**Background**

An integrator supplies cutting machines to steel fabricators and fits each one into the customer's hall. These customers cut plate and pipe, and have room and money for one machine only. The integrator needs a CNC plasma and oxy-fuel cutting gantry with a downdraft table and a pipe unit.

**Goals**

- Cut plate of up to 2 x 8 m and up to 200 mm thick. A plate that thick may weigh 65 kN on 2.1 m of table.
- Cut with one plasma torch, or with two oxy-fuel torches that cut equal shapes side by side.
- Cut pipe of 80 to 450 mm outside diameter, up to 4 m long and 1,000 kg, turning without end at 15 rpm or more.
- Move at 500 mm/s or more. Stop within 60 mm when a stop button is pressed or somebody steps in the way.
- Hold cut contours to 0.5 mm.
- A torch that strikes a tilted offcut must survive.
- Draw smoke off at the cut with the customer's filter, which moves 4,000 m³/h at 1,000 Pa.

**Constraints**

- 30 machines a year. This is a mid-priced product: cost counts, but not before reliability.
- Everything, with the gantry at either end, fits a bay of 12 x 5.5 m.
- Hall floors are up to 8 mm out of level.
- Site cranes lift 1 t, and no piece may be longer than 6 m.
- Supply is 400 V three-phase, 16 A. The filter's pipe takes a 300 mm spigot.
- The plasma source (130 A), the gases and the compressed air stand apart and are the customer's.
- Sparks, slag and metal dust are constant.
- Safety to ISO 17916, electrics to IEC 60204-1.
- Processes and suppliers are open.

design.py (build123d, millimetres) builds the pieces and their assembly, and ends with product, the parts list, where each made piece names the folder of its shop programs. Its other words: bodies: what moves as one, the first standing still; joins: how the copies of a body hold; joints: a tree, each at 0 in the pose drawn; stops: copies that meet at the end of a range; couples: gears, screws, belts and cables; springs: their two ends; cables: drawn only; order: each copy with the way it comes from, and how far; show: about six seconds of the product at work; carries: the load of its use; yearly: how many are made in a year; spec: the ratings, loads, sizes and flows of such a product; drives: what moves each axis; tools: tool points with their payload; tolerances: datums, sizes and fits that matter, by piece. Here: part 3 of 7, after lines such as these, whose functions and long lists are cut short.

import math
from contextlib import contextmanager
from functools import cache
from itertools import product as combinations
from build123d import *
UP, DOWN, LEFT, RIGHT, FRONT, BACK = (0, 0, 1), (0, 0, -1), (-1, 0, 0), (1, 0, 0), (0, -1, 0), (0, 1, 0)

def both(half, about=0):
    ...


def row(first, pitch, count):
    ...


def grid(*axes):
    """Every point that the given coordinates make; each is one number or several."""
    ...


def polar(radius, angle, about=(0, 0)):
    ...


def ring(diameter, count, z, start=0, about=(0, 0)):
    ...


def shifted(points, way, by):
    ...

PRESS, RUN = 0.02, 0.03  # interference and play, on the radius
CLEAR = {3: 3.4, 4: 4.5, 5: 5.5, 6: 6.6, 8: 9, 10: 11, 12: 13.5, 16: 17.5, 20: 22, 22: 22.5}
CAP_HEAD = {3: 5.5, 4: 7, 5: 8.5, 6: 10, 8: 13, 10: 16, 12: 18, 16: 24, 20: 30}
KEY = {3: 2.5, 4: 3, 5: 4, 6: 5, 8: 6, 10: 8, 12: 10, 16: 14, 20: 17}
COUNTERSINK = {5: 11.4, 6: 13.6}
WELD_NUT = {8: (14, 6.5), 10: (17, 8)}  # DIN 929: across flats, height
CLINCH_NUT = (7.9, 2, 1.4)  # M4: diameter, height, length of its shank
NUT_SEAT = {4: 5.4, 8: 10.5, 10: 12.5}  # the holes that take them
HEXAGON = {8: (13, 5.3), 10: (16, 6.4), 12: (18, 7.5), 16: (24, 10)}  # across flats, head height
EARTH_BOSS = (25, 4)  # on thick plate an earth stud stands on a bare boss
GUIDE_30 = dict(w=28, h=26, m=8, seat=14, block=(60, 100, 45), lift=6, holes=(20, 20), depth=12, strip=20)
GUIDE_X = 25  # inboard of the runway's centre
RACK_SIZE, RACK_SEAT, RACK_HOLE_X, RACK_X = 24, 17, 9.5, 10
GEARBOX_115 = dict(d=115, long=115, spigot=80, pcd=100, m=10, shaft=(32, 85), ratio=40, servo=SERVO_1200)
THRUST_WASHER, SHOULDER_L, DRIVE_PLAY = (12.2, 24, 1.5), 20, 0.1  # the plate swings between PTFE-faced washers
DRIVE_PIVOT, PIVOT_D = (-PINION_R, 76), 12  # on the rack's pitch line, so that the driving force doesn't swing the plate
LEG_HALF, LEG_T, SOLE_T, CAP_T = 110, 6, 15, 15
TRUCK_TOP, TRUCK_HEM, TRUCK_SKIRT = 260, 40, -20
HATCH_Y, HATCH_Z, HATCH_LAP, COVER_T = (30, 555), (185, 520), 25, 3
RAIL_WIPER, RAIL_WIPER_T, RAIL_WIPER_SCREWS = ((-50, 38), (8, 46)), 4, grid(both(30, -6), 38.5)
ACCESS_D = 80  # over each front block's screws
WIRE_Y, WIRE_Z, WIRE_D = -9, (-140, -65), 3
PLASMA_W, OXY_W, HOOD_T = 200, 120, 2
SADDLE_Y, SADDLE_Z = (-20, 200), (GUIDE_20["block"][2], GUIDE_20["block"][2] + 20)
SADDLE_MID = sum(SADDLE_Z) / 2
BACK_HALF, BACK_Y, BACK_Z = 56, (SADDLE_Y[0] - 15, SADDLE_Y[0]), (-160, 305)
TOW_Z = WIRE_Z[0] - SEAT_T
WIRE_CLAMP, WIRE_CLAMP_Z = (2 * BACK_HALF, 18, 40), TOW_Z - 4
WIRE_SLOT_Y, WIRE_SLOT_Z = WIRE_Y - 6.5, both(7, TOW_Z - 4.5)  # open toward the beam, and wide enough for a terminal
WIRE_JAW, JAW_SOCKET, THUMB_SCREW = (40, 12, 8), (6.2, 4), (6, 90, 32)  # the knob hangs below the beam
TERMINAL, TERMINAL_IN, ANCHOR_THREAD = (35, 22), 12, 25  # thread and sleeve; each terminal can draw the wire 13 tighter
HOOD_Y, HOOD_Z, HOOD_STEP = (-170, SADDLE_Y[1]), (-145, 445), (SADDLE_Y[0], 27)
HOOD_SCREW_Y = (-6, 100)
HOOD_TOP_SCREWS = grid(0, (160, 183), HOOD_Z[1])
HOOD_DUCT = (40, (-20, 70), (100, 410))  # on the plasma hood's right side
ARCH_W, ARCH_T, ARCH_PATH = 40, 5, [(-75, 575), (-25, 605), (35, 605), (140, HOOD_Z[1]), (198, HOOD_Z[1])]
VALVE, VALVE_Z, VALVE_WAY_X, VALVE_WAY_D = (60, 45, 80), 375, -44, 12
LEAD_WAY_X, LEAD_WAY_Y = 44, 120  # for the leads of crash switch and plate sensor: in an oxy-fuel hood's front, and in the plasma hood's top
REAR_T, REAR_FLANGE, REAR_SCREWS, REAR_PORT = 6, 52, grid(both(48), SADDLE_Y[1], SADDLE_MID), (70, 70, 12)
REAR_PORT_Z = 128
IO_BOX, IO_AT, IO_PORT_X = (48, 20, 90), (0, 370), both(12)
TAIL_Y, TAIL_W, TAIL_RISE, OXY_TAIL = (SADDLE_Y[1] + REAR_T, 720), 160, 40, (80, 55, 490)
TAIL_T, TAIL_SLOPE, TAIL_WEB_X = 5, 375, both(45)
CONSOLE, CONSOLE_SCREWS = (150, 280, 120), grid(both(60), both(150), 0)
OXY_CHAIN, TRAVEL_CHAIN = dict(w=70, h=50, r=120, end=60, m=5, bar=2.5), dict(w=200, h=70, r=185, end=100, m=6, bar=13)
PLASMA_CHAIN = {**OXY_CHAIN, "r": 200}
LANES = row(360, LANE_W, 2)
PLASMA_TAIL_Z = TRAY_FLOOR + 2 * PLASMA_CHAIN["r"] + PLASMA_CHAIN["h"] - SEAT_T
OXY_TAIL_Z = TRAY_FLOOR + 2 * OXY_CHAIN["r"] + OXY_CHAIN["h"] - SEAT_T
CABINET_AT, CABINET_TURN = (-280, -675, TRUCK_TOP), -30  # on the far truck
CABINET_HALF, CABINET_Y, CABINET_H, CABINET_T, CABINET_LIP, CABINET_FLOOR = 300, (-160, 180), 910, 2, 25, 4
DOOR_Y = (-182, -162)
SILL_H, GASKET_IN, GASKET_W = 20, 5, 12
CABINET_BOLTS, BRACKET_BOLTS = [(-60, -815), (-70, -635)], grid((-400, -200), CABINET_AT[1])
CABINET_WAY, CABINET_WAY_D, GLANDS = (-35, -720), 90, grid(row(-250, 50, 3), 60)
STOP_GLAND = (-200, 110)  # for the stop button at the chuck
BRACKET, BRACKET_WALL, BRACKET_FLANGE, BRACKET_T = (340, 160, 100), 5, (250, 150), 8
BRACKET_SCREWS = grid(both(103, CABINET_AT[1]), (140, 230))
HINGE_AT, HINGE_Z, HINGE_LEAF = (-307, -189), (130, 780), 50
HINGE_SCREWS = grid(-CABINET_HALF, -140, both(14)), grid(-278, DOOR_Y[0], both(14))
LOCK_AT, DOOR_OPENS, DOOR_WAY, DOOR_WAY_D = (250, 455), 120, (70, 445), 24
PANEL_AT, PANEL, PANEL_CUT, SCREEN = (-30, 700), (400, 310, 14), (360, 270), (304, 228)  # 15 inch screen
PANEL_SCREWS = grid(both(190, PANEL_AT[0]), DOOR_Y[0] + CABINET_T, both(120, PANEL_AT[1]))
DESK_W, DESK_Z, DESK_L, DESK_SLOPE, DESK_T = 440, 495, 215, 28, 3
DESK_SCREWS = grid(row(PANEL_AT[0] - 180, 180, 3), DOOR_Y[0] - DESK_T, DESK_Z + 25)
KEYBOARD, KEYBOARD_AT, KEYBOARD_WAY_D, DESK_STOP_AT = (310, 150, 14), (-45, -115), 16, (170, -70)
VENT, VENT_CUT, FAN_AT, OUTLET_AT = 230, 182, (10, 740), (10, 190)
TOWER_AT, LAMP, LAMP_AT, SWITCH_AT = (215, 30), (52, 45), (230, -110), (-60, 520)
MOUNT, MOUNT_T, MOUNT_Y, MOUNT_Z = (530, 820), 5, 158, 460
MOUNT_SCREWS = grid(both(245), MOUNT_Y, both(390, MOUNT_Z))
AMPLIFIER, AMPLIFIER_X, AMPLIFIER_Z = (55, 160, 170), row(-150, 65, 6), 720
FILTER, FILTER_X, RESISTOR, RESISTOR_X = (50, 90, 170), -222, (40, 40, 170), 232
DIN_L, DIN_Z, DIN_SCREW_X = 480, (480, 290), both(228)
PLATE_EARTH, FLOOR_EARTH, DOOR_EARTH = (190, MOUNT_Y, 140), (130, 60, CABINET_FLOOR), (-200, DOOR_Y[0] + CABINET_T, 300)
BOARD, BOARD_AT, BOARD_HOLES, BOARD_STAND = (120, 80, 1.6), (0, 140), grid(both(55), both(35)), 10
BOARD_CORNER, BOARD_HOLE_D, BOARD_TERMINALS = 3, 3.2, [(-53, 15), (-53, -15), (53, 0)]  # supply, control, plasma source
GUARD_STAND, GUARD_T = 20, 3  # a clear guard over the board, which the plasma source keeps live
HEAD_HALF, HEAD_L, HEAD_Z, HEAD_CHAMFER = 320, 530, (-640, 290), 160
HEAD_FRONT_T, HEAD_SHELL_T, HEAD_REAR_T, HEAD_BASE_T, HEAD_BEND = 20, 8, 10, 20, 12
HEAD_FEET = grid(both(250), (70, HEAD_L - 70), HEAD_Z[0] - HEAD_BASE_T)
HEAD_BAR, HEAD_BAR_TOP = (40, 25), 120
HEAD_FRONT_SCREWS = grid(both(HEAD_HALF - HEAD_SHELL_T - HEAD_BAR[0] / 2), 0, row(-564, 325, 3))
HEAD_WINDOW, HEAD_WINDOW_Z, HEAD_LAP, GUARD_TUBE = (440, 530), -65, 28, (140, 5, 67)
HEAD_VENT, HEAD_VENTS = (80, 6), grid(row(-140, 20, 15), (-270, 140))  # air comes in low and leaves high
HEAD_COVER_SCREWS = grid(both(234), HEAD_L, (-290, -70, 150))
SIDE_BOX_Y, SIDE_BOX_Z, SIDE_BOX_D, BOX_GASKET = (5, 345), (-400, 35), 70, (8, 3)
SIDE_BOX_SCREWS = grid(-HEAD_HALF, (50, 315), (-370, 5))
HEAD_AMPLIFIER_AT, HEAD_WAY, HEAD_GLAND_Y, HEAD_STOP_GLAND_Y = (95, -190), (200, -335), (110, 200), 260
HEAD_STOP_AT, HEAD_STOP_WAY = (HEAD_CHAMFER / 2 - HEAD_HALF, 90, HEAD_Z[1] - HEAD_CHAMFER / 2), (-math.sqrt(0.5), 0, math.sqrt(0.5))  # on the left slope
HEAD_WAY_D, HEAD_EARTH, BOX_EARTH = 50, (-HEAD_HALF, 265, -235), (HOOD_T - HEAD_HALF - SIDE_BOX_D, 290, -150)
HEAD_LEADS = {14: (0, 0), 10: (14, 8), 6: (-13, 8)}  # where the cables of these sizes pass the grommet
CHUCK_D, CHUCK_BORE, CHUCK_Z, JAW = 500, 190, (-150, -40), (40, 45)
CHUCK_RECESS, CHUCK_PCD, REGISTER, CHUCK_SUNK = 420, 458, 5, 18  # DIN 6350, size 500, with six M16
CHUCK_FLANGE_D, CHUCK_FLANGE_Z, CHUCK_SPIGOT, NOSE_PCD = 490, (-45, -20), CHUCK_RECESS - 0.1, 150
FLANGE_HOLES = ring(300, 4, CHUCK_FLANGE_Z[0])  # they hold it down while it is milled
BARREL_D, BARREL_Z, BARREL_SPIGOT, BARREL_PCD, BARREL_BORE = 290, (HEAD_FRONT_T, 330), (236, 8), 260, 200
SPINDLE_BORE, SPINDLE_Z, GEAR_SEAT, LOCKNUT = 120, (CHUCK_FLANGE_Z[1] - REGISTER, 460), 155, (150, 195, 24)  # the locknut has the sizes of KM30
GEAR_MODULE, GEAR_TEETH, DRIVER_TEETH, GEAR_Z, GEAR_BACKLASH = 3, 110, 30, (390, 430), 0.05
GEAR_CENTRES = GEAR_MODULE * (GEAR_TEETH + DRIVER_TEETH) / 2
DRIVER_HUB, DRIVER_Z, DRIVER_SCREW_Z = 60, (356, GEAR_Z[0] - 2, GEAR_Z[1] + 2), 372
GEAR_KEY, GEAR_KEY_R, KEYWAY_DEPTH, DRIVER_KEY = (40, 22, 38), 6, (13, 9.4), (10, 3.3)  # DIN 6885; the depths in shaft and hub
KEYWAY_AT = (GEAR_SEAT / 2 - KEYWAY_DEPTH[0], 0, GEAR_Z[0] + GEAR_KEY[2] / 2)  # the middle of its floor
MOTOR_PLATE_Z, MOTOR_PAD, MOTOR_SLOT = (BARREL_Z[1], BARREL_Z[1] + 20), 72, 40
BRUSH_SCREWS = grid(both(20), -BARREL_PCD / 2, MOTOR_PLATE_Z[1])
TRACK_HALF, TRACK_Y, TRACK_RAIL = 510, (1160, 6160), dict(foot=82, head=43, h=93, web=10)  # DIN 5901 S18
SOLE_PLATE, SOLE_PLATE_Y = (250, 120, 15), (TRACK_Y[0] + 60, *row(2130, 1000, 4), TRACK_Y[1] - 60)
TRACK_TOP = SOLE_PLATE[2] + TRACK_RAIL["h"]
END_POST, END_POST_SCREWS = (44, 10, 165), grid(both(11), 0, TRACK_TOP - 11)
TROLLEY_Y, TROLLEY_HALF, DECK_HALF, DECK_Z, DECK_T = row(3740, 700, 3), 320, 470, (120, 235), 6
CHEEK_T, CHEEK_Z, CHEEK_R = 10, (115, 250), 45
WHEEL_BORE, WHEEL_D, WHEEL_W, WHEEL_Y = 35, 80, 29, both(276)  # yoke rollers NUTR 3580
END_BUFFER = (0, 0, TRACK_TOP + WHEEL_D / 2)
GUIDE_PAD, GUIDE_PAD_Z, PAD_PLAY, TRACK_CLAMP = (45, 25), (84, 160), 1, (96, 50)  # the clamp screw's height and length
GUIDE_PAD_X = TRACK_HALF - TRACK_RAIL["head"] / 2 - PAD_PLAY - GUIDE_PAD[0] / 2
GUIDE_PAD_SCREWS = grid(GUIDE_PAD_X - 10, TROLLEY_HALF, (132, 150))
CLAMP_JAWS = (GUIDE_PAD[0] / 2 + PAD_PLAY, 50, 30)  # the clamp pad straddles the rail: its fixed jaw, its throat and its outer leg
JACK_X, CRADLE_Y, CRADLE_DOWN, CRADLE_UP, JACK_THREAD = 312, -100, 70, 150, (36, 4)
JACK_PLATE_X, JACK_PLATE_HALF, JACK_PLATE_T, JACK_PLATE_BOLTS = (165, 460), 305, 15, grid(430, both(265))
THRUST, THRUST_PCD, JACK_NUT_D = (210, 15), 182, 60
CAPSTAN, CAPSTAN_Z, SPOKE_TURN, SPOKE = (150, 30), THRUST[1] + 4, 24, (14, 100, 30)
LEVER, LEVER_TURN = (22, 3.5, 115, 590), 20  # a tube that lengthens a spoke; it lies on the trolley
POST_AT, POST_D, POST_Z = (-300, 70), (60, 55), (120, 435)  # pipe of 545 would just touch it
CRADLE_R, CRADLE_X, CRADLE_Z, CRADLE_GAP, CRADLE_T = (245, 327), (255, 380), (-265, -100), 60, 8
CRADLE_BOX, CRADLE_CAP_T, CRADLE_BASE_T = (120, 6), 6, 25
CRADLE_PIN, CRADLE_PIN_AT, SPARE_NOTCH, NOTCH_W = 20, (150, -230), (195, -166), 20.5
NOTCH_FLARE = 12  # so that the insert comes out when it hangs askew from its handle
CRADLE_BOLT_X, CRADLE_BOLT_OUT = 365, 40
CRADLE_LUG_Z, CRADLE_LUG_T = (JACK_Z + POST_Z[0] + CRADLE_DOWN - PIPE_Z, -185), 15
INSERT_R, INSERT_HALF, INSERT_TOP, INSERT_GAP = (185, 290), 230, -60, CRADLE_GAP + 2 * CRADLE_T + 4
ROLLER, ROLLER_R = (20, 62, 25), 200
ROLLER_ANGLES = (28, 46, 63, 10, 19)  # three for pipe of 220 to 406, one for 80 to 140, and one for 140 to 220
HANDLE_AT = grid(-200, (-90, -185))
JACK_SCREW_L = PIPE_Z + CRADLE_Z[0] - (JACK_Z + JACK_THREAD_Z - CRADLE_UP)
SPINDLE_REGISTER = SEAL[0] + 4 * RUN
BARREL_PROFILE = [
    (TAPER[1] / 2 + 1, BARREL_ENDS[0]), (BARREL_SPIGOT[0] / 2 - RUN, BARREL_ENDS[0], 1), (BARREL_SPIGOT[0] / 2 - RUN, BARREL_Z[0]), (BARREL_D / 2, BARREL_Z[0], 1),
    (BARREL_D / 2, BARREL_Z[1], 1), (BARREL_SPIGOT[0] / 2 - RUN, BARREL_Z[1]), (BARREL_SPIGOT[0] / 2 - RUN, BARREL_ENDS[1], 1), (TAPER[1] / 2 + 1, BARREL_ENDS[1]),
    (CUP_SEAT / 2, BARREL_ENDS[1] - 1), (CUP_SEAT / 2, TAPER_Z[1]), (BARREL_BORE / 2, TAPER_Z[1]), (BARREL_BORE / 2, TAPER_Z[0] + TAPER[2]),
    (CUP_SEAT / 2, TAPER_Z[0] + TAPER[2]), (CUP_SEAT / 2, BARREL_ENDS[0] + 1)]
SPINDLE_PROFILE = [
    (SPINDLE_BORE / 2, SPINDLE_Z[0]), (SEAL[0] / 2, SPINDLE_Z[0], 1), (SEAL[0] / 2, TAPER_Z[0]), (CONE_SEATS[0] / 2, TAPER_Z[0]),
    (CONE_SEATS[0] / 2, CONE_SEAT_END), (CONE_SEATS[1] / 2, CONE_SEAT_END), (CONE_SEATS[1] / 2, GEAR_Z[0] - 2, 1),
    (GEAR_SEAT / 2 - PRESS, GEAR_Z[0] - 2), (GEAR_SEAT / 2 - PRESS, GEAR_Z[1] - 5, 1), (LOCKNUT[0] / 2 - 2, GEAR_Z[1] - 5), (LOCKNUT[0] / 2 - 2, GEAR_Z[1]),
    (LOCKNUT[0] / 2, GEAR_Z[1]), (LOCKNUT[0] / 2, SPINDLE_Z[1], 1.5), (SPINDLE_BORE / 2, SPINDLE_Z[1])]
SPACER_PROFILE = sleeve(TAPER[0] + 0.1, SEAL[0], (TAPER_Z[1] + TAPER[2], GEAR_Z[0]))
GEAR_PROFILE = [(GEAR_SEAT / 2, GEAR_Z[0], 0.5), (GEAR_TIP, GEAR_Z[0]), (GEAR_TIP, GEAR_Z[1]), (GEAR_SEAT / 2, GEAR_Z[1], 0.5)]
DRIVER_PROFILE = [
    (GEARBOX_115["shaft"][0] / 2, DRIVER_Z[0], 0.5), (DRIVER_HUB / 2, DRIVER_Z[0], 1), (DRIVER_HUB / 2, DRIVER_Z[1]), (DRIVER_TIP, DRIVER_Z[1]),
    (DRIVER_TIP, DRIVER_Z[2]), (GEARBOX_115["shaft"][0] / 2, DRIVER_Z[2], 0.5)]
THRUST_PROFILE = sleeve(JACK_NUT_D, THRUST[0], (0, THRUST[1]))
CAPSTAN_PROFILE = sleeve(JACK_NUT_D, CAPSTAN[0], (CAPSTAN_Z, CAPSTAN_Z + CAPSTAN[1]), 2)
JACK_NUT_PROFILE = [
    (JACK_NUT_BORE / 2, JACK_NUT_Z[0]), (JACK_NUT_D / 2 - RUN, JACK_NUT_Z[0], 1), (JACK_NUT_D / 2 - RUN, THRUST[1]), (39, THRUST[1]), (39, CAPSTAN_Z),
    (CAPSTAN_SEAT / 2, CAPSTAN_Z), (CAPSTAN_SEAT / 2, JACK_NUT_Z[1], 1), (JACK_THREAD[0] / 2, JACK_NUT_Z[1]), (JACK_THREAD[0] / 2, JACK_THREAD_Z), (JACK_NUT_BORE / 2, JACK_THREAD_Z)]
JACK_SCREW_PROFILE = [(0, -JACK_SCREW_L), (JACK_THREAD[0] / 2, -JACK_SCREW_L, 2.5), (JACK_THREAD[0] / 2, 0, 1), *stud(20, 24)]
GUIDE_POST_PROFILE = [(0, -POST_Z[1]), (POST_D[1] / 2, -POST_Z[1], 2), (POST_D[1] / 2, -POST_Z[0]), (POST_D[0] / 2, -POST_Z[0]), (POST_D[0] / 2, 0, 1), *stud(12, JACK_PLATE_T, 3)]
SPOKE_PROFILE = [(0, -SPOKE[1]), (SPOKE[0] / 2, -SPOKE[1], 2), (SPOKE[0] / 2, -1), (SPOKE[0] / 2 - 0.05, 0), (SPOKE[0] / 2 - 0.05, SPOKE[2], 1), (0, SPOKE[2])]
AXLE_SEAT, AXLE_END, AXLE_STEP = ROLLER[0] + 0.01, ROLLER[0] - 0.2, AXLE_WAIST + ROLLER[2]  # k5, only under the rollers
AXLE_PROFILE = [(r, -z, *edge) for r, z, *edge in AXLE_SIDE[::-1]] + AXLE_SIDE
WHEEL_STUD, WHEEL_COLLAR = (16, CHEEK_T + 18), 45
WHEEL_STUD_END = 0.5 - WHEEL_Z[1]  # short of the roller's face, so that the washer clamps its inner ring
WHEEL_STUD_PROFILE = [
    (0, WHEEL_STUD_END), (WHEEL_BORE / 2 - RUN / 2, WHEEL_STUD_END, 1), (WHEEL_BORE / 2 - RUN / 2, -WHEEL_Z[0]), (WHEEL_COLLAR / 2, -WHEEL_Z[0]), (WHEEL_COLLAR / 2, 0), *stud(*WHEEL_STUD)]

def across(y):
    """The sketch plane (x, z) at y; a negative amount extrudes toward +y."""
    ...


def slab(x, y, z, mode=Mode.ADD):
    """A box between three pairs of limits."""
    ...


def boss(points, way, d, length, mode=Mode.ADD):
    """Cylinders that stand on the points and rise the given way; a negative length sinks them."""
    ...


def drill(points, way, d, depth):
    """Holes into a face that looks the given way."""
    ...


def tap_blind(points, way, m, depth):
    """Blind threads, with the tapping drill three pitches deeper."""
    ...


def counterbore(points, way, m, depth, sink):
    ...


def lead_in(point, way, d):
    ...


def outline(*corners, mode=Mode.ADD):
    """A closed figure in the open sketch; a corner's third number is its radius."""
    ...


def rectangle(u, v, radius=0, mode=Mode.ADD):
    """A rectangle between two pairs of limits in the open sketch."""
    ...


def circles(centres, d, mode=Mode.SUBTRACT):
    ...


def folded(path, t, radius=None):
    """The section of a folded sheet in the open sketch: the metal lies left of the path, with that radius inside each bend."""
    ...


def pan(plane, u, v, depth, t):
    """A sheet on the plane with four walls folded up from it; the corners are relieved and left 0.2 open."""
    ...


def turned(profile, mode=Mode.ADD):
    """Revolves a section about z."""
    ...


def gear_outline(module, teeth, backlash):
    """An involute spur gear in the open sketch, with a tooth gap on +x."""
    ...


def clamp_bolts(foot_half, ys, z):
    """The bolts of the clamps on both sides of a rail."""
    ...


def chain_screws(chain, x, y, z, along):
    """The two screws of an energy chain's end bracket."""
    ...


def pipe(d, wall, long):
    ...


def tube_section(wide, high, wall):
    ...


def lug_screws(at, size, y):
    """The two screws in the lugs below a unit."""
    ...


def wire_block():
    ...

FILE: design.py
@cache
def make_wire_clamp():
    """The lower strand runs through its slot; the screw from below presses a jaw, and so the strand, against the slot's roof."""
    long, deep, high = WIRE_CLAMP
    low = WIRE_CLAMP_Z - high / 2
    with BuildPart() as clamp:
        wire_block()
        slab(both(long / 2), (WIRE_SLOT_Y, BACK_Y[1] + deep), WIRE_SLOT_Z, Mode.SUBTRACT)
        drill([(0, WIRE_Y, low)], DOWN, THUMB_SCREW[0], WIRE_SLOT_Z[0] - low)
    return clamp.part


@cache
def make_wire_jaw():
    """The screw's tip stands in its socket, and keeps it in the slot."""
    long, wide, high = WIRE_JAW
    with BuildPart() as jaw:
        slab(both(long / 2), both(wide / 2), (0, high))
        drill([(0, 0, 0)], DOWN, *JAW_SOCKET)
    return jaw.part


@cache
def make_wire_anchor():
    """Both ends of the tow wire are screwed into it."""
    with BuildPart() as anchor:
        wire_block()
        for way in (LEFT, RIGHT):
            tap_blind([(way[0] * WIRE_CLAMP[0] / 2, WIRE_Y, TOW_Z)], way, 6, ANCHOR_THREAD)
    return anchor.part


@cache
def make_hood_side():
    (front, rear), (low, top), (step_y, step_z) = HOOD_Y, HOOD_Z, HOOD_STEP
    with BuildPart() as side:
        with BuildSketch(Plane.YZ):
            outline((front, low), (step_y, low, 3), (step_y, step_z, 3), (rear, step_z), (rear, top), (front, top, 2 * HOOD_T))
            circles(grid(HOOD_SCREW_Y, SADDLE_MID), CLEAR[5])
        extrude(amount=HOOD_T / 2, both=True)
    return side.part


def hood_band(wide):
    with BuildPart() as band:
        with BuildSketch(Plane.YZ):
            folded([(HOOD_Y[1], HOOD_Z[1]), (HOOD_Y[0], HOOD_Z[1]), (HOOD_Y[0], HOOD_Z[0])], HOOD_T)
        extrude(amount=wide / 2 - HOOD_T, both=True)
        drill(HOOD_TOP_SCREWS, UP, CLEAR[6], HOOD_T)
    return band.part


@cache
def make_plasma_hood():
    with BuildPart() as band:
        add(hood_band(PLASMA_W))
        drill([(LEAD_WAY_X, LEAD_WAY_Y, HOOD_Z[1])], UP, VALVE_WAY_D, HOOD_T)
    return band.part


@cache
def make_hood_duct():
    deep, (front, rear), (low, top) = HOOD_DUCT
    with BuildPart() as duct:
        with BuildSketch(Plane.XY.offset(low)):
            folded([(0, front), (deep, front), (deep, rear), (0, rear)], HOOD_T)
        extrude(amount=top - low)
    return duct.part


@cache
def make_oxy_hood():
    with BuildPart() as band:
        add(hood_band(OXY_W))
        drill(lug_screws((0, VALVE_Z), VALVE, HOOD_Y[0]), FRONT, NUT_SEAT[4], HOOD_T)
        drill(grid((VALVE_WAY_X, LEAD_WAY_X), HOOD_Y[0], VALVE_Z), FRONT, VALVE_WAY_D, HOOD_T)
    return band.part


@cache
def make_hose_arch():
    with BuildPart() as arch:
        with BuildSketch(Plane.YZ):
            folded(ARCH_PATH, ARCH_T, 5)
        extrude(amount=ARCH_W / 2, both=True)
        drill(HOOD_TOP_SCREWS, DOWN, CLEAR[6], ARCH_T)
    return arch.part


def rear_wall(wide):
    """Its flange is screwed under the hood's top, which thus holds the tail up."""
    top = HOOD_Z[1] - HOOD_T
    with BuildPart() as wall:
        with BuildSketch(Plane.YZ):
            folded([(TAIL_Y[0], OXY_TAIL_Z), (TAIL_Y[0], top), (SADDLE_Y[1] - REAR_FLANGE, top)], REAR_T)
        extrude(amount=wide / 2 - HOOD_T - 0.5, both=True)
        with BuildSketch(across(SADDLE_Y[1])):
            with Locations((0, REAR_PORT_Z)):
                RectangleRounded(*REAR_PORT)
        extrude(amount=-REAR_T, mode=Mode.SUBTRACT)
        drill(shifted(HOOD_TOP_SCREWS, DOWN, HOOD_T), UP, 6, REAR_T)
        drill(REAR_SCREWS, FRONT, CLEAR[6], REAR_T)
        drill(grid(IO_AT[0], SADDLE_Y[1], both(IO_BOX[2] / 2 - 6, IO_AT[1])), FRONT, 4, REAR_T)
    return wall.part


@cache
def make_plasma_rear_wall():
    return rear_wall(PLASMA_W)


@cache
def make_oxy_rear_wall():
    return rear_wall(OXY_W)


@cache
def make_oxy_tail():
    half, top = OXY_TAIL[0] / 2, OXY_TAIL_Z + OXY_TAIL[1]
    with BuildPart() as tail:
        with BuildSketch(across(TAIL_Y[0])):
            folded([(-half, top), (-half, OXY_TAIL_Z), (half, OXY_TAIL_Z), (half, top)], TAIL_T)
        extrude(amount=TAIL_Y[0] - OXY_TAIL[2])
        for lane in LANES:
            drill(chain_screws(OXY_CHAIN, 0, lane, OXY_TAIL_Z, "x"), DOWN, 5, TAIL_T)
    return tail.part


TAIL_HEEL = (TAIL_Y[1], PLASMA_TAIL_Z + TAIL_T + 12)
TAIL_PEAK = polar(TAIL_SLOPE, 180 - TAIL_RISE, TAIL_HEEL)
TAIL_DECK = Pos(0, *polar(TAIL_SLOPE / 2, 180 - TAIL_RISE, TAIL_HEEL)) * Rot(-TAIL_RISE, 0, 0)


@cache
def make_tail_floor():
    with BuildPart() as floor:
        with BuildSketch(Plane.XY.offset(PLASMA_TAIL_Z)):
            outline((-TAIL_W / 2, TAIL_Y[0]), (TAIL_W / 2, TAIL_Y[0]), (TAIL_W / 2, TAIL_Y[1], 8), (-TAIL_W / 2, TAIL_Y[1], 8))
        extrude(amount=TAIL_T)
        drill(chain_screws(PLASMA_CHAIN, 0, LANES[1], PLASMA_TAIL_Z, "x"), DOWN, 5, TAIL_T)
    return floor.part


@cache
def make_tail_web():
    low = PLASMA_TAIL_Z + TAIL_T
    with BuildPart() as web:
        with BuildSketch(Plane.YZ):
            outline((TAIL_Y[0], low), (TAIL_Y[1], low), TAIL_HEEL, TAIL_PEAK, (TAIL_Y[0], TAIL_PEAK[1]))
        extrude(amount=TAIL_T / 2, both=True)
    return web.part


@cache
def make_tail_deck():
    with BuildPart() as deck:
        with BuildSketch():
            RectangleRounded(TAIL_W, TAIL_SLOPE - 10, 6)
        extrude(amount=TAIL_T)
        drill(CONSOLE_SCREWS, DOWN, 5, TAIL_T)
    return deck.part


# ======== Cabinet

CABINET = Pos(*CABINET_AT) * Rot(0, 0, CABINET_TURN)
DESK = Pos(PANEL_AT[0], DOOR_Y[0], DESK_Z) * Rot(DESK_SLOPE, 0, 0)  # z = 0 is the desk's underside
KEYBOARD_SCREWS = grid(both(KEYBOARD[0] / 2 - 15, KEYBOARD_AT[0]), KEYBOARD_AT[1], 0)


def in_cabinet(points):
    """Points of the far truck's top, as the cabinet sees them."""
    return [tuple((CABINET.inverse() * Pos(x, y, TRUCK_TOP)).position) for x, y in points]


def vent_screws(x, at):
    return grid(x, both(VENT / 2 - 12, at[0]), both(VENT / 2 - 12, at[1]))


def hinge_screws(leaf):
    """In the shell (0) or the door (1)."""
    return [p for level in HINGE_Z for p in shifted(HINGE_SCREWS[leaf], UP, level)]


def end_screws(x, y, z, size):
    """The screws in the lugs above and below a unit."""
    return grid(x, y, both(size[2] / 2 + 8, z))


@cache
def make_cabinet_arm():
    long, wide, high = BRACKET
    with BuildPart() as arm:
        with BuildSketch(Plane.YZ.offset(-LEG_HALF - BRACKET_T)):
            with Locations((CABINET_AT[1], TRUCK_TOP - high / 2)):
                tube_section(wide, high, BRACKET_WALL)
        extrude(amount=-long)
        drill([(x, y, TRUCK_TOP) for x, y in BRACKET_BOLTS], UP, NUT_SEAT[8], BRACKET_WALL)
    return arm.part


@cache
def make_cabinet_arm_flange():
    with BuildPart() as flange:
        with BuildSketch(Plane.YZ.offset(-LEG_HALF)):
            rectangle(both(BRACKET_FLANGE[0] / 2, CABINET_AT[1]), (TRUCK_TOP - BRACKET_FLANGE[1], TRUCK_TOP), 6)
            circles(BRACKET_SCREWS, CLEAR[10])
        extrude(amount=-BRACKET_T)
    return flange.part


@cache
def make_cabinet_shell():
    half, (front, rear), t = CABINET_HALF, CABINET_Y, CABINET_T
    with BuildPart() as shell:
        with BuildSketch():
            folded([(half - CABINET_LIP, front), (half, front), (half, rear), (-half, rear), (-half, front), (CABINET_LIP - half, front)], t)
        extrude(amount=CABINET_H)
        for x, way, (y, z) in ((half, RIGHT, FAN_AT), (-half, LEFT, OUTLET_AT)):
            slab(both(t, x), both(VENT_CUT / 2, y), both(VENT_CUT / 2, z), Mode.SUBTRACT)
            drill(vent_screws(x, (y, z)), way, NUT_SEAT[4], t)
        drill([(-half, *SWITCH_AT)], LEFT, CLEAR[22], t)
        drill(hinge_screws(0), LEFT, NUT_SEAT[4], t)
        drill([(x, rear, z) for x, _, z in MOUNT_SCREWS], BACK, CLEAR[6], t)
    return shell.part


@cache
def make_cabinet_sill():
    """Above and below the opening, for the gasket to close on."""
    with BuildPart() as sill:
        slab(both(CABINET_HALF - CABINET_LIP), (CABINET_Y[0], CABINET_Y[0] + CABINET_T), (0, SILL_H))
    return sill.part


def cabinet_plate():
    rectangle(both(CABINET_HALF - CABINET_T), (CABINET_Y[0] + CABINET_T, CABINET_Y[1] - CABINET_T), 3)


@cache
def make_cabinet_floor():
    with BuildPart() as floor:
        with BuildSketch():
            cabinet_plate()
            circles(GLANDS, 25.5)
            circles([STOP_GLAND], 12.5)
        extrude(amount=CABINET_FLOOR)
        drill(in_cabinet(CABINET_BOLTS + BRACKET_BOLTS), DOWN, CLEAR[8], CABINET_FLOOR)
        drill(in_cabinet([CABINET_WAY]), DOWN, CABINET_WAY_D, CABINET_FLOOR)
    return floor.part


@cache
def make_cabinet_roof():
    with BuildPart() as roof:
        with BuildSketch():
            cabinet_plate()
            circles([TOWER_AT, LAMP_AT], CLEAR[22])
        extrude(amount=-CABINET_T)
    return roof.part


@cache
def make_cabinet_door():
    front, t = DOOR_Y[0], CABINET_T
    with BuildPart() as door:
        pan(Plane((0, front, 0), x_dir=LEFT, z_dir=BACK), both(CABINET_HALF), (0, CABINET_H), DOOR_Y[1] - front, t)
        slab(both(PANEL_CUT[0] / 2, PANEL_AT[0]), both(t, front), both(PANEL_CUT[1] / 2, PANEL_AT[1]), Mode.SUBTRACT)
        drill(PANEL_SCREWS, BACK, CLEAR[4], t)
        drill(shifted(DESK_SCREWS, BACK, DESK_T) + hinge_screws(1), FRONT, NUT_SEAT[4], t)
        drill([(LOCK_AT[0], front, LOCK_AT[1])], FRONT, CLEAR[22], t)
        drill([(DOOR_WAY[0], front, DOOR_WAY[1])], FRONT, DOOR_WAY_D, t)
    return door.part


@cache
def make_keyboard_desk():
    root = (DOOR_Y[0], DESK_Z)
    edge = polar(DESK_L, 180 + DESK_SLOPE, root)
    normal = (0, *polar(1, 90 + DESK_SLOPE))
    with BuildPart() as desk:
        with BuildSketch(Plane.YZ.offset(PANEL_AT[0])):
            folded([polar(25, 270 + DESK_SLOPE, edge), edge, root, (root[0], DESK_Z + 42)], DESK_T)
        extrude(amount=DESK_W / 2, both=True)
        drill(DESK_SCREWS, FRONT, CLEAR[4], DESK_T)
        for points, d in ((KEYBOARD_SCREWS, CLEAR[4]), ([(*DESK_STOP_AT, 0)], CLEAR[22]), ([(*KEYBOARD_AT, 0)], KEYBOARD_WAY_D)):
            drill([tuple((DESK * Pos(x, y, DESK_T)).position) for x, y, _ in points], normal, d, DESK_T)
    return desk.part

@cache
def make_mounting_plate():
    with BuildPart() as plate:
        with BuildSketch(across(MOUNT_Y)):
            rectangle(both(MOUNT[0] / 2), both(MOUNT[1] / 2, MOUNT_Z), 6)
        extrude(amount=-MOUNT_T)
        drill(MOUNT_SCREWS, FRONT, CLEAR[6], MOUNT_T)
        drill(end_screws(AMPLIFIER_X + (FILTER_X, RESISTOR_X), MOUNT_Y, AMPLIFIER_Z, AMPLIFIER) + grid(DIN_SCREW_X, MOUNT_Y, DIN_Z), FRONT, 5, MOUNT_T)
        drill([(BOARD_AT[0] + x, MOUNT_Y, BOARD_AT[1] + z) for x, z in BOARD_HOLES], FRONT, 3, MOUNT_T)
        drill([PLATE_EARTH], FRONT, 5, MOUNT_T)
    return plate.part


@cache
def make_torch_board():
    """Divides and isolates the arc voltage for the height control, and starts the plasma source."""
    with BuildPart() as board:
        with BuildSketch():
            RectangleRounded(*BOARD[:2], BOARD_CORNER)
            circles(BOARD_HOLES, BOARD_HOLE_D)
        extrude(amount=BOARD[2])
    return board.part


@cache
def make_board_guard():
    with BuildPart() as guard:
        with BuildSketch():
            RectangleRounded(BOARD[0] + 10, BOARD[1] + 10, BOARD_CORNER)
            circles(BOARD_HOLES, CLEAR[3])
            circles(BOARD_TERMINALS, 11)
        extrude(amount=GUARD_T)
    return guard.part


# ======== Headstock

def barrel_screws(z):
    return ring(BARREL_PCD, 8, z, 22.5)


def nose_screws(z):
    return ring(NOSE_PCD, 8, z, 22.5)


def chuck_screws(z):
    return ring(CHUCK_PCD, 6, z, 30)


def motor_plate_screws(z):
    return ring(GEARBOX_115["pcd"], 4, z, 45, (0, GEAR_CENTRES))


def headstock_corners():
    low, top = HEAD_Z
    shoulder, crown = top - HEAD_CHAMFER, HEAD_HALF - HEAD_CHAMFER
    return [(HEAD_HALF, low), (HEAD_HALF, shoulder), (crown, top), (-crown, top), (-HEAD_HALF, shoulder), (-HEAD_HALF, low)]


def headstock_outline():
    first, *bends, last = headstock_corners()
    outline(first, *((x, z, HEAD_BEND + HEAD_SHELL_T) for x, z in bends), last)


@cache
def make_headstock_front():
    with BuildPart() as front:
        with BuildSketch(Plane.XZ):
            headstock_outline()
            Circle(BARREL_SPIGOT[0] / 2, mode=Mode.SUBTRACT)
            circles(barrel_screws(0), CLEAR[10])
        extrude(amount=-HEAD_FRONT_T)
        drill(HEAD_FRONT_SCREWS, FRONT, CLEAR[12], HEAD_FRONT_T)
    return front.part


@cache
def make_headstock_bar():
    """Welded inside the shell; the front is screwed to it."""
    wide, deep = HEAD_BAR
    with BuildPart() as bar:
        slab(both(wide / 2), (HEAD_FRONT_T, HEAD_FRONT_T + deep), (HEAD_Z[0], HEAD_BAR_TOP))
        drill([(0, HEAD_FRONT_T, z) for x, _, z in HEAD_FRONT_SCREWS if x > 0], FRONT, 12, deep)
    return bar.part


@cache
def make_headstock_shell():
    with BuildPart() as shell:
        with BuildSketch(across(HEAD_FRONT_T)):
            folded(headstock_corners(), HEAD_SHELL_T, HEAD_BEND)
        extrude(amount=HEAD_FRONT_T + HEAD_REAR_T - HEAD_L)
        drill(SIDE_BOX_SCREWS + end_screws(-HEAD_HALF, *HEAD_AMPLIFIER_AT, AMPLIFIER), LEFT, 5, HEAD_SHELL_T)
        drill([(-HEAD_HALF, *HEAD_WAY)], LEFT, HEAD_WAY_D, HEAD_SHELL_T)
        drill([HEAD_STOP_AT], HEAD_STOP_WAY, CLEAR[22], HEAD_SHELL_T)
    return shell.part


@cache
def make_headstock_back():
    with BuildPart() as back:
        with BuildSketch(across(HEAD_L)):
            headstock_outline()
            rectangle(both(HEAD_WINDOW[0] / 2), both(HEAD_WINDOW[1] / 2, HEAD_WINDOW_Z), 70, Mode.SUBTRACT)
        extrude(amount=HEAD_REAR_T)
        drill(HEAD_COVER_SCREWS, BACK, 6, HEAD_REAR_T)
    return back.part


@cache
def make_headstock_base():
    with BuildPart() as base:
        slab(both(HEAD_HALF), (0, HEAD_L), (HEAD_Z[0] - HEAD_BASE_T, HEAD_Z[0]))
        drill(HEAD_FEET, DOWN, 20, HEAD_BASE_T)
    return base.part


@cache
def make_headstock_cover():
    with BuildPart() as cover:
        with BuildSketch(across(HEAD_L)):
            rectangle(both(HEAD_WINDOW[0] / 2 + HEAD_LAP), both(HEAD_WINDOW[1] / 2 + HEAD_LAP, HEAD_WINDOW_Z), 70)
            Circle(GUARD_TUBE[0] / 2 - GUARD_TUBE[1], mode=Mode.SUBTRACT)
            with Locations(*HEAD_VENTS):
                SlotOverall(*HEAD_VENT, rotation=90, mode=Mode.SUBTRACT)
        extrude(amount=-COVER_T)
        drill(HEAD_COVER_SCREWS, FRONT, CLEAR[6], COVER_T)
    return cover.part


@cache
def make_guard_tube():
    """Leads from the cover to the spindle's end, and keeps hands and slag out of the gears."""
    return pipe(*GUARD_TUBE)


@cache
def make_side_box():
    """Its corners are welded shut, and its rim stands on a gasket."""
    face = -HEAD_HALF - SIDE_BOX_D
    with BuildPart() as box:
        pan(Plane.YZ.offset(face), SIDE_BOX_Y, SIDE_BOX_Z, SIDE_BOX_D - BOX_GASKET[1], HOOD_T)
        drill(shifted(SIDE_BOX_SCREWS, LEFT, SIDE_BOX_D), LEFT, CLEAR[5], HOOD_T)
        drill([(face + SIDE_BOX_D / 2, HEAD_STOP_GLAND_Y, SIDE_BOX_Z[0])], DOWN, 12.5, HOOD_T)
        drill(grid(face + SIDE_BOX_D / 2, HEAD_GLAND_Y, SIDE_BOX_Z[0]), DOWN, 25.5, HOOD_T)
    return box.part


@cache
def make_spindle_barrel():
    with BuildPart() as barrel:
        turned(BARREL_PROFILE)
        tap_blind(barrel_screws(BARREL_Z[0]), DOWN, 10, 20)
        tap_blind(barrel_screws(BARREL_Z[1]), UP, 10, 20)
    return barrel.part


def key_outline():
    with Locations(KEYWAY_AT[1:]):
        RectangleRounded(GEAR_KEY[0], GEAR_KEY[2], GEAR_KEY_R)


@cache
def make_spindle():
    with BuildPart() as spindle:
        turned(SPINDLE_PROFILE)
        tap_blind(nose_screws(SPINDLE_Z[0]), DOWN, 12, 24)
        with BuildSketch(Plane.YZ.offset(KEYWAY_AT[0])):
            key_outline()
        extrude(amount=GEAR_KEY[1], mode=Mode.SUBTRACT)
    return spindle.part


@cache
def make_seal_spacer():
    with BuildPart() as spacer:
        turned(SPACER_PROFILE)
    return spacer.part


def spur_gear(profile, teeth, face, key_w, key_top):
    """The hub is the turned blank, as far as the rim under the teeth."""
    rim = GEAR_MODULE * (teeth / 2 - 3)
    with BuildPart() as gear:
        turned([(min(r, rim), *rest) for r, *rest in profile])
        slab((0, key_top), both(key_w / 2), (profile[0][1], profile[-1][1]), Mode.SUBTRACT)
        with BuildSketch(Plane.XY.offset(face[0])):
            gear_outline(GEAR_MODULE, teeth, GEAR_BACKLASH)
            Circle(rim, mode=Mode.SUBTRACT)
        extrude(amount=face[1] - face[0])
    return gear.part


GEAR_KEY_TOP, DRIVER_KEY_TOP = GEAR_SEAT / 2 + KEYWAY_DEPTH[1], GEARBOX_115["shaft"][0] / 2 + DRIVER_KEY[1]


@cache
def make_spindle_gear():
    return spur_gear(GEAR_PROFILE, GEAR_TEETH, GEAR_Z, GEAR_KEY[0], GEAR_KEY_TOP)


@cache
def make_spindle_pinion():
    with BuildPart() as pinion:
        add(spur_gear(DRIVER_PROFILE, DRIVER_TEETH, DRIVER_Z[1:], DRIVER_KEY[0], DRIVER_KEY_TOP))
        drill([(-DRIVER_HUB / 2, 0, DRIVER_SCREW_Z)], LEFT, 8, DRIVER_HUB / 2)
    return pinion.part


def motor_plate(seat):
    """The slot lets the geared servo out while the spindle stays in place."""
    low, top = MOTOR_PLATE_Z
    with BuildPart() as plate:
        with BuildSketch(Plane.XY.offset(low)):
            Circle(BARREL_D / 2 + 3)
            rectangle(both(MOTOR_PAD), (0, GEAR_CENTRES + MOTOR_PAD), 20)
            Circle(BARREL_SPIGOT[0] / 2, mode=Mode.SUBTRACT)
            circles([(0, GEAR_CENTRES)], seat)
            rectangle(both(MOTOR_SLOT / 2), (GEAR_CENTRES, GEAR_CENTRES + MOTOR_PAD), mode=Mode.SUBTRACT)
        extrude(amount=top - low)
        drill(barrel_screws(top) + motor_plate_screws(top), UP, CLEAR[10], top - low)
        drill(BRUSH_SCREWS, UP, 6, top - low)
    return plate.part


@cache
def make_motor_plate():
    with BuildPart() as plate:
        add(motor_plate(GEARBOX_115["spigot"]))
        lead_in((0, GEAR_CENTRES, MOTOR_PLATE_Z[0]), DOWN, GEARBOX_115["spigot"])
    return plate.part


def flange_blank():
    low, top = CHUCK_FLANGE_Z
    with BuildPart() as blank:
        turned([(SPINDLE_BORE / 2, low), (CHUCK_FLANGE_D / 2, low), (CHUCK_FLANGE_D / 2, top), (SPINDLE_BORE / 2, top)])
    return blank.part


@cache
def make_chuck_flange():
    """Its spigot centres the chuck, which is screwed against the rim."""
    (low, top), rim = CHUCK_FLANGE_Z, CHUCK_Z[1]
    with BuildPart() as flange:
        turned([(SPINDLE_BORE / 2, low), (CHUCK_SPIGOT / 2, low), (CHUCK_SPIGOT / 2, rim), (CHUCK_FLANGE_D / 2, rim), (CHUCK_FLANGE_D / 2, top), (SPINDLE_BORE / 2, top)])
        drill([(0, 0, top)], UP, SPINDLE_REGISTER, REGISTER)
        drill(nose_screws(low), DOWN, CLEAR[12], top - low)
        drill(FLANGE_HOLES, DOWN, CLEAR[10], top - low)
        drill(chuck_screws(rim), DOWN, 16, top - rim)
    return flange.part


# ======== Pipe track and steadies

SOLE_ANCHORS = grid(both(SOLE_PLATE[0] / 2 - 22), 0, SOLE_PLATE[2])


@cache
def make_sole_plate():
    with BuildPart() as plate:
        with BuildSketch():
            RectangleRounded(*SOLE_PLATE[:2], 6)
        extrude(amount=SOLE_PLATE[2])
        drill(clamp_bolts(TRACK_RAIL["foot"] / 2, (0,), SOLE_PLATE[2]), UP, 12, SOLE_PLATE[2])
        drill(SOLE_ANCHORS, UP, CLEAR[12], SOLE_PLATE[2])
    return plate.part


@cache
def make_track_end_post():
    """Stops the steadies; its foot hooks over the last sole plate, so that the rail can't creep."""
    wide, t, high = END_POST
    with BuildPart() as post:
        with BuildSketch(Plane.XZ):
            outline((-wide / 2, 5), (wide / 2, 5), (wide / 2, high, 8), (-wide / 2, high, 8))
        extrude(amount=t)
        drill(END_POST_SCREWS, BACK, CLEAR[6], t)
        drill([END_BUFFER], BACK, 5, t)
    return post.part


@cache
def make_trolley_deck():
    low, top = DECK_Z
    with BuildPart() as deck:
        with BuildSketch(Plane.YZ):
            folded([(TROLLEY_HALF, low), (TROLLEY_HALF, top), (-TROLLEY_HALF, top), (-TROLLEY_HALF, low)], DECK_T, 8)
        extrude(amount=DECK_HALF, both=True)
        drill(grid(both(JACK_X), CRADLE_Y, top), UP, JACK_NUT_D + 10, DECK_T)
        drill([(side * x, y, top) for side in both(1) for x, y in JACK_PLATE_BOLTS], UP, NUT_SEAT[10], DECK_T)
        for end, way in ((-1, FRONT), (1, BACK)):
            drill([(side * x, end * y, z) for side in both(1) for x, y, z in GUIDE_PAD_SCREWS], way, 6, DECK_T)
    return deck.part


@cache
def make_trolley_cheek():
    low, top = CHEEK_Z
    with BuildPart() as cheek:
        with BuildSketch(Plane.YZ):
            outline((-TROLLEY_HALF, low), (TROLLEY_HALF, low), (TROLLEY_HALF, top, CHEEK_R), (-TROLLEY_HALF, top, CHEEK_R))
        extrude(amount=CHEEK_T / 2, both=True)
        drill(grid(CHEEK_T / 2, WHEEL_Y, TRACK_TOP + WHEEL_D / 2), RIGHT, WHEEL_STUD[0] + 0.2, CHEEK_T)
    return cheek.part


def pad_screws(face):
    deep = GUIDE_PAD[1]
    counterbore([(x - GUIDE_PAD_X, face[1] * deep / 2, z) for x, _, z in GUIDE_PAD_SCREWS], face, 6, deep, 7)


def guide_pad(face):
    """Runs beside the rail's head, and is the trolley's bumper; its screws stand on the inner side."""
    wide, deep = GUIDE_PAD
    with BuildPart() as pad:
        slab(both(wide / 2), both(deep / 2), GUIDE_PAD_Z)
        pad_screws(face)
    return pad.part


@cache
def make_guide_pad():
    return guide_pad(BACK)


@cache
def make_front_guide_pad():
    return guide_pad(FRONT)


@cache
def make_clamp_pad():
    """The screw in its outer leg squeezes the rail's head against its inner one."""
    (wide, deep), (low, top), (jaw, throat, leg) = GUIDE_PAD, GUIDE_PAD_Z, CLAMP_JAWS
    arch, end = TRACK_TOP + 6, jaw + throat + leg
    with BuildPart() as pad:
        with BuildSketch(Plane.XZ):
            outline((-wide / 2, low), (jaw, low), (jaw, arch, 4), (jaw + throat, arch, 4), (jaw + throat, low), (end, low), (end, top), (-wide / 2, top))
        extrude(amount=deep / 2, both=True)
        pad_screws(FRONT)
        drill([(end, 0, TRACK_CLAMP[0])], RIGHT, 10, leg)
    return pad.part


@cache
def make_wheel_stud():
    with BuildPart() as pin:
        turned(WHEEL_STUD_PROFILE)
        tap_blind([(0, 0, WHEEL_STUD_END)], DOWN, 12, 16)
    return pin.part


def thrust_screws(z, about=(0, 0)):
    return ring(THRUST_PCD, 3, z, 90, about)


def jack_plate(side):
    with BuildPart() as plate:
        with BuildSketch():
            rectangle([side * x for x in JACK_PLATE_X], both(JACK_PLATE_HALF), 4)
            circles([(side * JACK_X, CRADLE_Y)], JACK_NUT_D + 10)
            circles([(side * x, y) for x, y in JACK_PLATE_BOLTS], CLEAR[10])
        extrude(amount=JACK_PLATE_T)
        drill(thrust_screws(0, (side * JACK_X, CRADLE_Y)), DOWN, 8, JACK_PLATE_T)
        if side < 0:
            drill([(*POST_AT, 0)], DOWN, 12, JACK_PLATE_T)
    return plate.part


@cache
def make_left_jack_plate():
    return jack_plate(-1)


@cache
def make_right_jack_plate():
    return jack_plate(1)


@cache
def make_thrust_ring():
    with BuildPart() as thrust:
        turned(THRUST_PROFILE)
        with Locations(*thrust_screws(THRUST[1])):
            CounterSinkHole(CLEAR[8] / 2, 9, counter_sink_angle=90)
    return thrust.part


@cache
def make_jack_nut():
    with BuildPart() as nut:
        turned(JACK_NUT_PROFILE)
    return nut.part


@cache
def make_nut_collar():
    with BuildPart() as collar:
        turned(CAPSTAN_PROFILE)
    return collar.part


def spoke_seats():
    """Where each spoke stands on the capstan, and the way it points."""
    return [((*polar(CAPSTAN[0] / 2, a), CAPSTAN_Z + CAPSTAN[1] / 2), (*polar(1, a), 0)) for a in row(0, 90, 4)]


@cache
def make_capstan():
    with BuildPart() as capstan:
        turned(CAPSTAN_PROFILE)
        for point, way in spoke_seats():
            drill([point], way, SPOKE[0], SPOKE[2] + 1)
    return capstan.part


@cache
def make_capstan_spoke():
    with BuildPart() as spoke:
        turned(SPOKE_PROFILE)
    return spoke.part


@cache
def make_capstan_lever():
    d, wall, start, end = LEVER
    return pipe(d, wall, end - start)


@cache
def make_jack_screw():
    with BuildPart() as screw:
        turned(JACK_SCREW_PROFILE)
        tap_blind([(0, 0, -JACK_SCREW_L)], DOWN, 12, 24)
    return screw.part


@cache
def make_guide_post():
    with BuildPart() as post:
        turned(GUIDE_POST_PROFILE)
    return post.part


def notch(centre, angle):
    """A round-ended notch for a pin at the centre, open at that angle."""
    with Locations(polar(40, angle, centre)):
        SlotCenterToCenter(80, NOTCH_W, rotation=angle, mode=Mode.SUBTRACT)


def flared_notch(centre):
    """The same, opening upward and outward."""
    circles([centre], NOTCH_W)
    left, right = polar(NOTCH_W / 2, 180 + NOTCH_FLARE, centre), polar(NOTCH_W / 2, -NOTCH_FLARE, centre)
    outline(left, right, polar(80, 90 - NOTCH_FLARE, right), polar(80, 90 + NOTCH_FLARE, left), mode=Mode.SUBTRACT)


@cache
def make_cradle_plate():
    """Its upper notches take the rollers for pipe of 406 to 530, once the insert is out."""
    with BuildPart() as plate:
        with BuildSketch(Plane.XZ):
            Circle(CRADLE_R[1])
            for side in both(1):
                rectangle([side * x for x in CRADLE_X], CRADLE_Z)
            rectangle(both(CRADLE_X[1]), (CRADLE_Z[1], CRADLE_R[1]), mode=Mode.SUBTRACT)
            Circle(CRADLE_R[0], mode=Mode.SUBTRACT)
            for side in both(1):
                flared_notch((side * CRADLE_PIN_AT[0], CRADLE_PIN_AT[1] + (NOTCH_W - CRADLE_PIN) / 2))
                notch((side * SPARE_NOTCH[0], SPARE_NOTCH[1] + (NOTCH_W - AXLE_END) / 2), 90)
        extrude(amount=CRADLE_T / 2, both=True)
    return plate.part


@cache
def make_cradle_box():
    with BuildPart() as box:
        with BuildSketch(Plane.XY.offset(CRADLE_Z[0] + CRADLE_BASE_T)):
            tube_section(CRADLE_BOX[0], CRADLE_GAP, CRADLE_BOX[1])
        extrude(amount=CRADLE_Z[1] - CRADLE_Z[0] - CRADLE_BASE_T - CRADLE_CAP_T)
    return box.part


@cache
def make_cradle_cap():
    with BuildPart() as cap:
        slab(both(CRADLE_BOX[0] / 2), both(CRADLE_GAP / 2), (CRADLE_Z[1] - CRADLE_CAP_T, CRADLE_Z[1]))
    return cap.part


@cache
def make_cradle_base():
    with BuildPart() as base:
        slab(both(CRADLE_BOX[0] / 2), both(CRADLE_GAP / 2), (CRADLE_Z[0], CRADLE_Z[0] + CRADLE_BASE_T))
        drill([(JACK_X - CRADLE_X[1] + CRADLE_BOX[0] / 2, 0, CRADLE_Z[0])], DOWN, 20, CRADLE_BASE_T)
        drill([(CRADLE_BOLT_X - CRADLE_X[1] + CRADLE_BOX[0] / 2, 0, CRADLE_Z[0])], DOWN, 10, CRADLE_BASE_T)
    return base.part


@cache
def make_cradle_lug():
    """Slides on the guide post."""
    x, y, root = POST_AT[0], POST_AT[1] - CRADLE_Y, CRADLE_GAP / 2 + CRADLE_T
    with BuildPart() as lug:
        with BuildSketch():
            outline((-CRADLE_X[0] - 70, root), (-CRADLE_X[0] - 10, root), (x + 45, y - 25), (x + 45, y + 45, 35), (x - 45, y + 45, 35))
            circles([(x, y)], POST_D[1] + 0.5)
        extrude(amount=CRADLE_LUG_T)
    return lug.part


def roller_seats():
    return [(polar(ROLLER_R, 270 + side * a), 90 + side * a) for a in ROLLER_ANGLES for side in both(1)]


@cache
def make_insert_plate():
    """Its notches take the pipe rollers at five spreads."""
    with BuildPart() as plate:
        with BuildSketch(Plane.XZ):
            Circle(INSERT_R[1])
            rectangle(both(INSERT_HALF), (-INSERT_R[1] - 1, INSERT_TOP), mode=Mode.INTERSECT)
            Circle(INSERT_R[0], mode=Mode.SUBTRACT)
            for centre, angle in roller_seats():
                notch(polar((NOTCH_W - AXLE_END) / 2, 90, centre), angle)
            circles(grid(both(CRADLE_PIN_AT[0]), CRADLE_PIN_AT[1]), CRADLE_PIN + 0.3)
        extrude(amount=CRADLE_T / 2, both=True)
    return plate.part


@cache
def make_insert_front():
    with BuildPart() as plate:
        add(make_insert_plate())
        drill([(x, -CRADLE_T / 2, z) for x, z in HANDLE_AT], FRONT, 6, CRADLE_T)
    return plate.part


@cache
def make_insert_pin():
    with BuildPart() as pin:
        boss([(0, -INSERT_GAP / 2 - CRADLE_T, 0)], BACK, CRADLE_PIN, INSERT_GAP + 2 * CRADLE_T)
    return pin.part


@cache
def make_insert_tie():
    with BuildPart() as tie:
        slab((INSERT_HALF - CRADLE_T, INSERT_HALF), both(INSERT_GAP / 2), (CRADLE_Z[1] + 5, INSERT_TOP))
    return tie.part


@cache
def make_roller_axle():
    with BuildPart() as axle:
        turned(AXLE_PROFILE)
    return axle.part


# ======== Bought: fasteners

def hexagon(flats, z, mode=Mode.ADD):
    with BuildSketch(Plane.XY.offset(z[0]), mode=Mode.PRIVATE) as section:
        RegularPolygon(flats / 2, 6, major_radius=False)
    extrude(section.sketch, amount=z[1] - z[0], mode=mode)


def shaft(d, z, mode=Mode.ADD, at=(0, 0)):
    """A cylinder along z, between two heights."""
    boss([(*at, z[0])], UP, d, z[1] - z[0], mode)


@cache
def make_cap_screw(m, long):
    with BuildPart() as screw:
        shaft(m, (-long, 0))
        shaft(CAP_HEAD[m], (0, m))
        hexagon(KEY[m], (0.45 * m, m), Mode.SUBTRACT)
    return screw.part


@cache
def make_bolt(m, long):
    flats, high = HEXAGON[m]
    with BuildPart() as bolt:
        shaft(m, (-long, 0))
        hexagon(flats, (0, high))
    return bolt.part


@cache
def make_button_screw(m, long):
    head = 0.95 * m if m < 6 else 0.875 * m
    with BuildPart() as screw:
        turned([(0, -long), (m / 2, -long), (m / 2, 0), (head, 0), (head, 0.1 * m), (0.4 * m, 0.55 * m), (0, 0.55 * m)])
        hexagon(0.6 * m, (0.2 * m, m), Mode.SUBTRACT)
    return screw.part


@cache
def make_sunk_screw(m, long):
    with BuildPart() as screw:
        turned([(0, -long), (m / 2, -long), (m / 2, -0.62 * m), (1.12 * m, 0), (0, 0)])
        hexagon(0.6 * m, (-0.4 * m, 0), Mode.SUBTRACT)
    return screw.part


def sunk(m):
    """How far such a head lies over the face, in its countersink."""
    return 1.12 * m - COUNTERSINK[m] / 2


@cache
def make_nut(m, flats, high):
    with BuildPart() as nut:
        hexagon(flats, (0, high))
        shaft(m, (0, high), Mode.SUBTRACT)
    return nut.part


@cache
def make_ring(bore, outside, high):
    """Washers, dowels and magnets, standing on z = 0."""
    with BuildPart() as plain:
        shaft(outside, (0, high))
        if bore:
            shaft(bore, (0, high), Mode.SUBTRACT)
    return plain.part


@cache
def make_set_screw(m, long):
    with BuildPart() as screw:
        shaft(m, (-long, 0))
        hexagon(m / 2, (-0.6 * m, 0), Mode.SUBTRACT)
    return screw.part


@cache
def make_anchor(m, grip):
    """Stud, washer and nut; what lies in the concrete is left off."""
    with BuildPart() as anchor:
        shaft(m, (-grip, 1.5 * m))
        shaft(1.9 * m, (0, 0.2 * m))
        hexagon(1.5 * m, (0.2 * m, m))
    return anchor.part


@cache
def make_earth_boss():
    d, high = EARTH_BOSS
    with BuildPart() as pad:
        shaft(d, (0, high))
        with Locations((0, 0, high)):
            add(make_anchor(6, 0))
    return pad.part


@cache
def make_shoulder_screw():
    with BuildPart() as screw:
        shaft(10, (-14, 0))
        shaft(PIVOT_D - RUN, (0, SHOULDER_L))
        shaft(18, (SHOULDER_L, SHOULDER_L + 9))
        hexagon(6, (SHOULDER_L + 4, SHOULDER_L + 9), Mode.SUBTRACT)
    return screw.part


@cache
def make_tommy_screw():
    with BuildPart() as screw:
        shaft(10, (-TRACK_CLAMP[1], 0))
        shaft(16, (0, 20))
        boss([(-40, 0, 12)], RIGHT, 8, 80)
    return screw.part


@cache
def make_thumb_screw(m, long, knob):
    with BuildPart() as screw:
        turned([(0, -long), (m / 2, -long), (m / 2, 0), (m / 2 + 2, 0), (m / 2 + 2, 6), (knob / 2, 6), (knob / 2, 16, 1), (0, 16)])
        hexagon(KEY[m], (11, 16), Mode.SUBTRACT)
    return screw.part


@cache
def make_wire_terminal():
    """Swaged on the wire; z = 0 is the thread's free end."""
    thread, swaged = TERMINAL
    with BuildPart() as terminal:
        shaft(6, (0, thread + swaged))
        hexagon(7, (thread, thread + 6))
    return terminal.part


@cache
def make_spacer(m, long, stud_long):
    with BuildPart() as spacer:
        hexagon(round(1.7 * m), (0, long))
        shaft(m, (max(long - 2.5 * m, 0), long), Mode.SUBTRACT)
        if stud_long:
            shaft(m, (-stud_long, 0))
    return spacer.part


@cache
def make_weld_nut(m):
    with BuildPart() as nut:
        add(make_nut(m, *WELD_NUT[m]))
        shaft(NUT_SEAT[m] - 0.1, (-0.8, 0))
        shaft(m, (-0.8, 0), Mode.SUBTRACT)
    return nut.part


@cache
def make_clinch_nut():
    d, high, shank = CLINCH_NUT
    with BuildPart() as nut:
        turned([(2, -shank), (NUT_SEAT[4] / 2, -shank), (NUT_SEAT[4] / 2, 0), (d / 2, 0), (d / 2, high), (2, high)])
    return nut.part


@cache
def make_buffer(d, long, m, stud_long):
    with BuildPart() as buffer:
        turned([(0, -stud_long), (m / 2, -stud_long), (m / 2, 0), (d / 2, 0), (d / 2, long, round(d / 10, 1)), (0, long)])
    return buffer.part


@cache
def make_plug():
    r = ACCESS_D / 2
    with BuildPart() as plug:
        turned([(0, 1.5), (0, 0), (r - 1.5, 0), (r - 1.5, -LEG_T - 3), (r - 0.5, -LEG_T - 3), (r + 0.5, -LEG_T - 0.2), (r, -LEG_T - 0.2), (r, 0), (r + 2, 0), (r + 2, 1.5)])
    return plug.part


@cache
def make_grommet(d, wall, bore):
    with BuildPart() as grommet:
        turned([(bore / 2, -wall - 2), (d / 2, -wall - 2), (d / 2 + 0.8, -wall), (d / 2, -wall), (d / 2, 0), (d / 2 + 3, 0), (d / 2 + 3, 2), (bore / 2, 2)])
    return grommet.part


@cache
def make_head_grommet():
    """It closes round each cable."""
    with BuildPart() as grommet:
        add(make_grommet(HEAD_WAY_D, HEAD_SHELL_T, min(HEAD_LEADS)))
        for d, (y, z) in HEAD_LEADS.items():
            shaft(d + 0.5, (-HEAD_SHELL_T - 2, 2), Mode.SUBTRACT, (y, -z))
    return grommet.part


@cache
def make_rail_wiper():
    """Sweeps the guide rail's top and flanks, and the rack's top."""
    (left, right), (low, top) = RAIL_WIPER
    with BuildPart() as wiper:
        with BuildSketch(Plane.XZ):
            rectangle((left, right), (low, top), 2)
            rectangle(both(GUIDE_30["w"] / 2 + RUN, -GUIDE_X), (low, GUIDE_30["h"] + RUN), mode=Mode.SUBTRACT)
            rectangle((RACK_X - 1, right), (low, RACK_SIZE + RUN), mode=Mode.SUBTRACT)
            circles(RAIL_WIPER_SCREWS, CLEAR[4])
        extrude(amount=RAIL_WIPER_T / 2, both=True)
    return wiper.part


@cache
def make_edge_trim(window, wall):
    """A rubber strip with a groove, laid round a window (width, height, corner radius) in a sheet."""
    wide, high, radius = window
    with BuildPart() as trim:
        for grow, (low, top), mode in ((1.5, (0, 1.5), Mode.ADD), (0, (-wall, 0), Mode.ADD), (0.8, (-wall - 1.5, -wall), Mode.ADD), (-1.5, (-wall - 1.5, 1.5), Mode.SUBTRACT)):
            with BuildSketch(Plane.XY.offset(low)):
                RectangleRounded(wide + 2 * grow, high + 2 * grow, radius + grow)
            extrude(amount=top - low, mode=mode)
    return trim.part


@cache
def make_door_gasket():
    """A hollow strip, as the shut door squeezes it."""
    high, wall = CABINET_Y[0] - DOOR_Y[0] - CABINET_T, 1.5
    with BuildPart() as gasket:
        for by, mode in ((0, Mode.ADD), (wall, Mode.SUBTRACT)):
            with BuildSketch(across(CABINET_Y[0] - by)):
                for inset, part in ((GASKET_IN + by, Mode.ADD), (GASKET_IN + GASKET_W - by, Mode.SUBTRACT)):
                    rectangle(both(CABINET_HALF - inset), (inset, CABINET_H - inset), 4, part)
            extrude(amount=high - 2 * by, mode=mode)
        drill([(0, CABINET_Y[0] - high / 2, GASKET_IN)], DOWN, 3, wall)  # its vent
    return gasket.part


@cache
def make_box_gasket():
    wide, t = BOX_GASKET
    with BuildPart() as gasket:
        with BuildSketch(Plane.YZ.offset(-HEAD_HALF)):
            for out, mode in (((wide - HOOD_T) / 2, Mode.ADD), (-(wide + HOOD_T) / 2, Mode.SUBTRACT)):
                rectangle((SIDE_BOX_Y[0] - out, SIDE_BOX_Y[1] + out), (SIDE_BOX_Z[0] - out, SIDE_BOX_Z[1] + out), 2, mode)
        extrude(amount=-t)
    return gasket.part
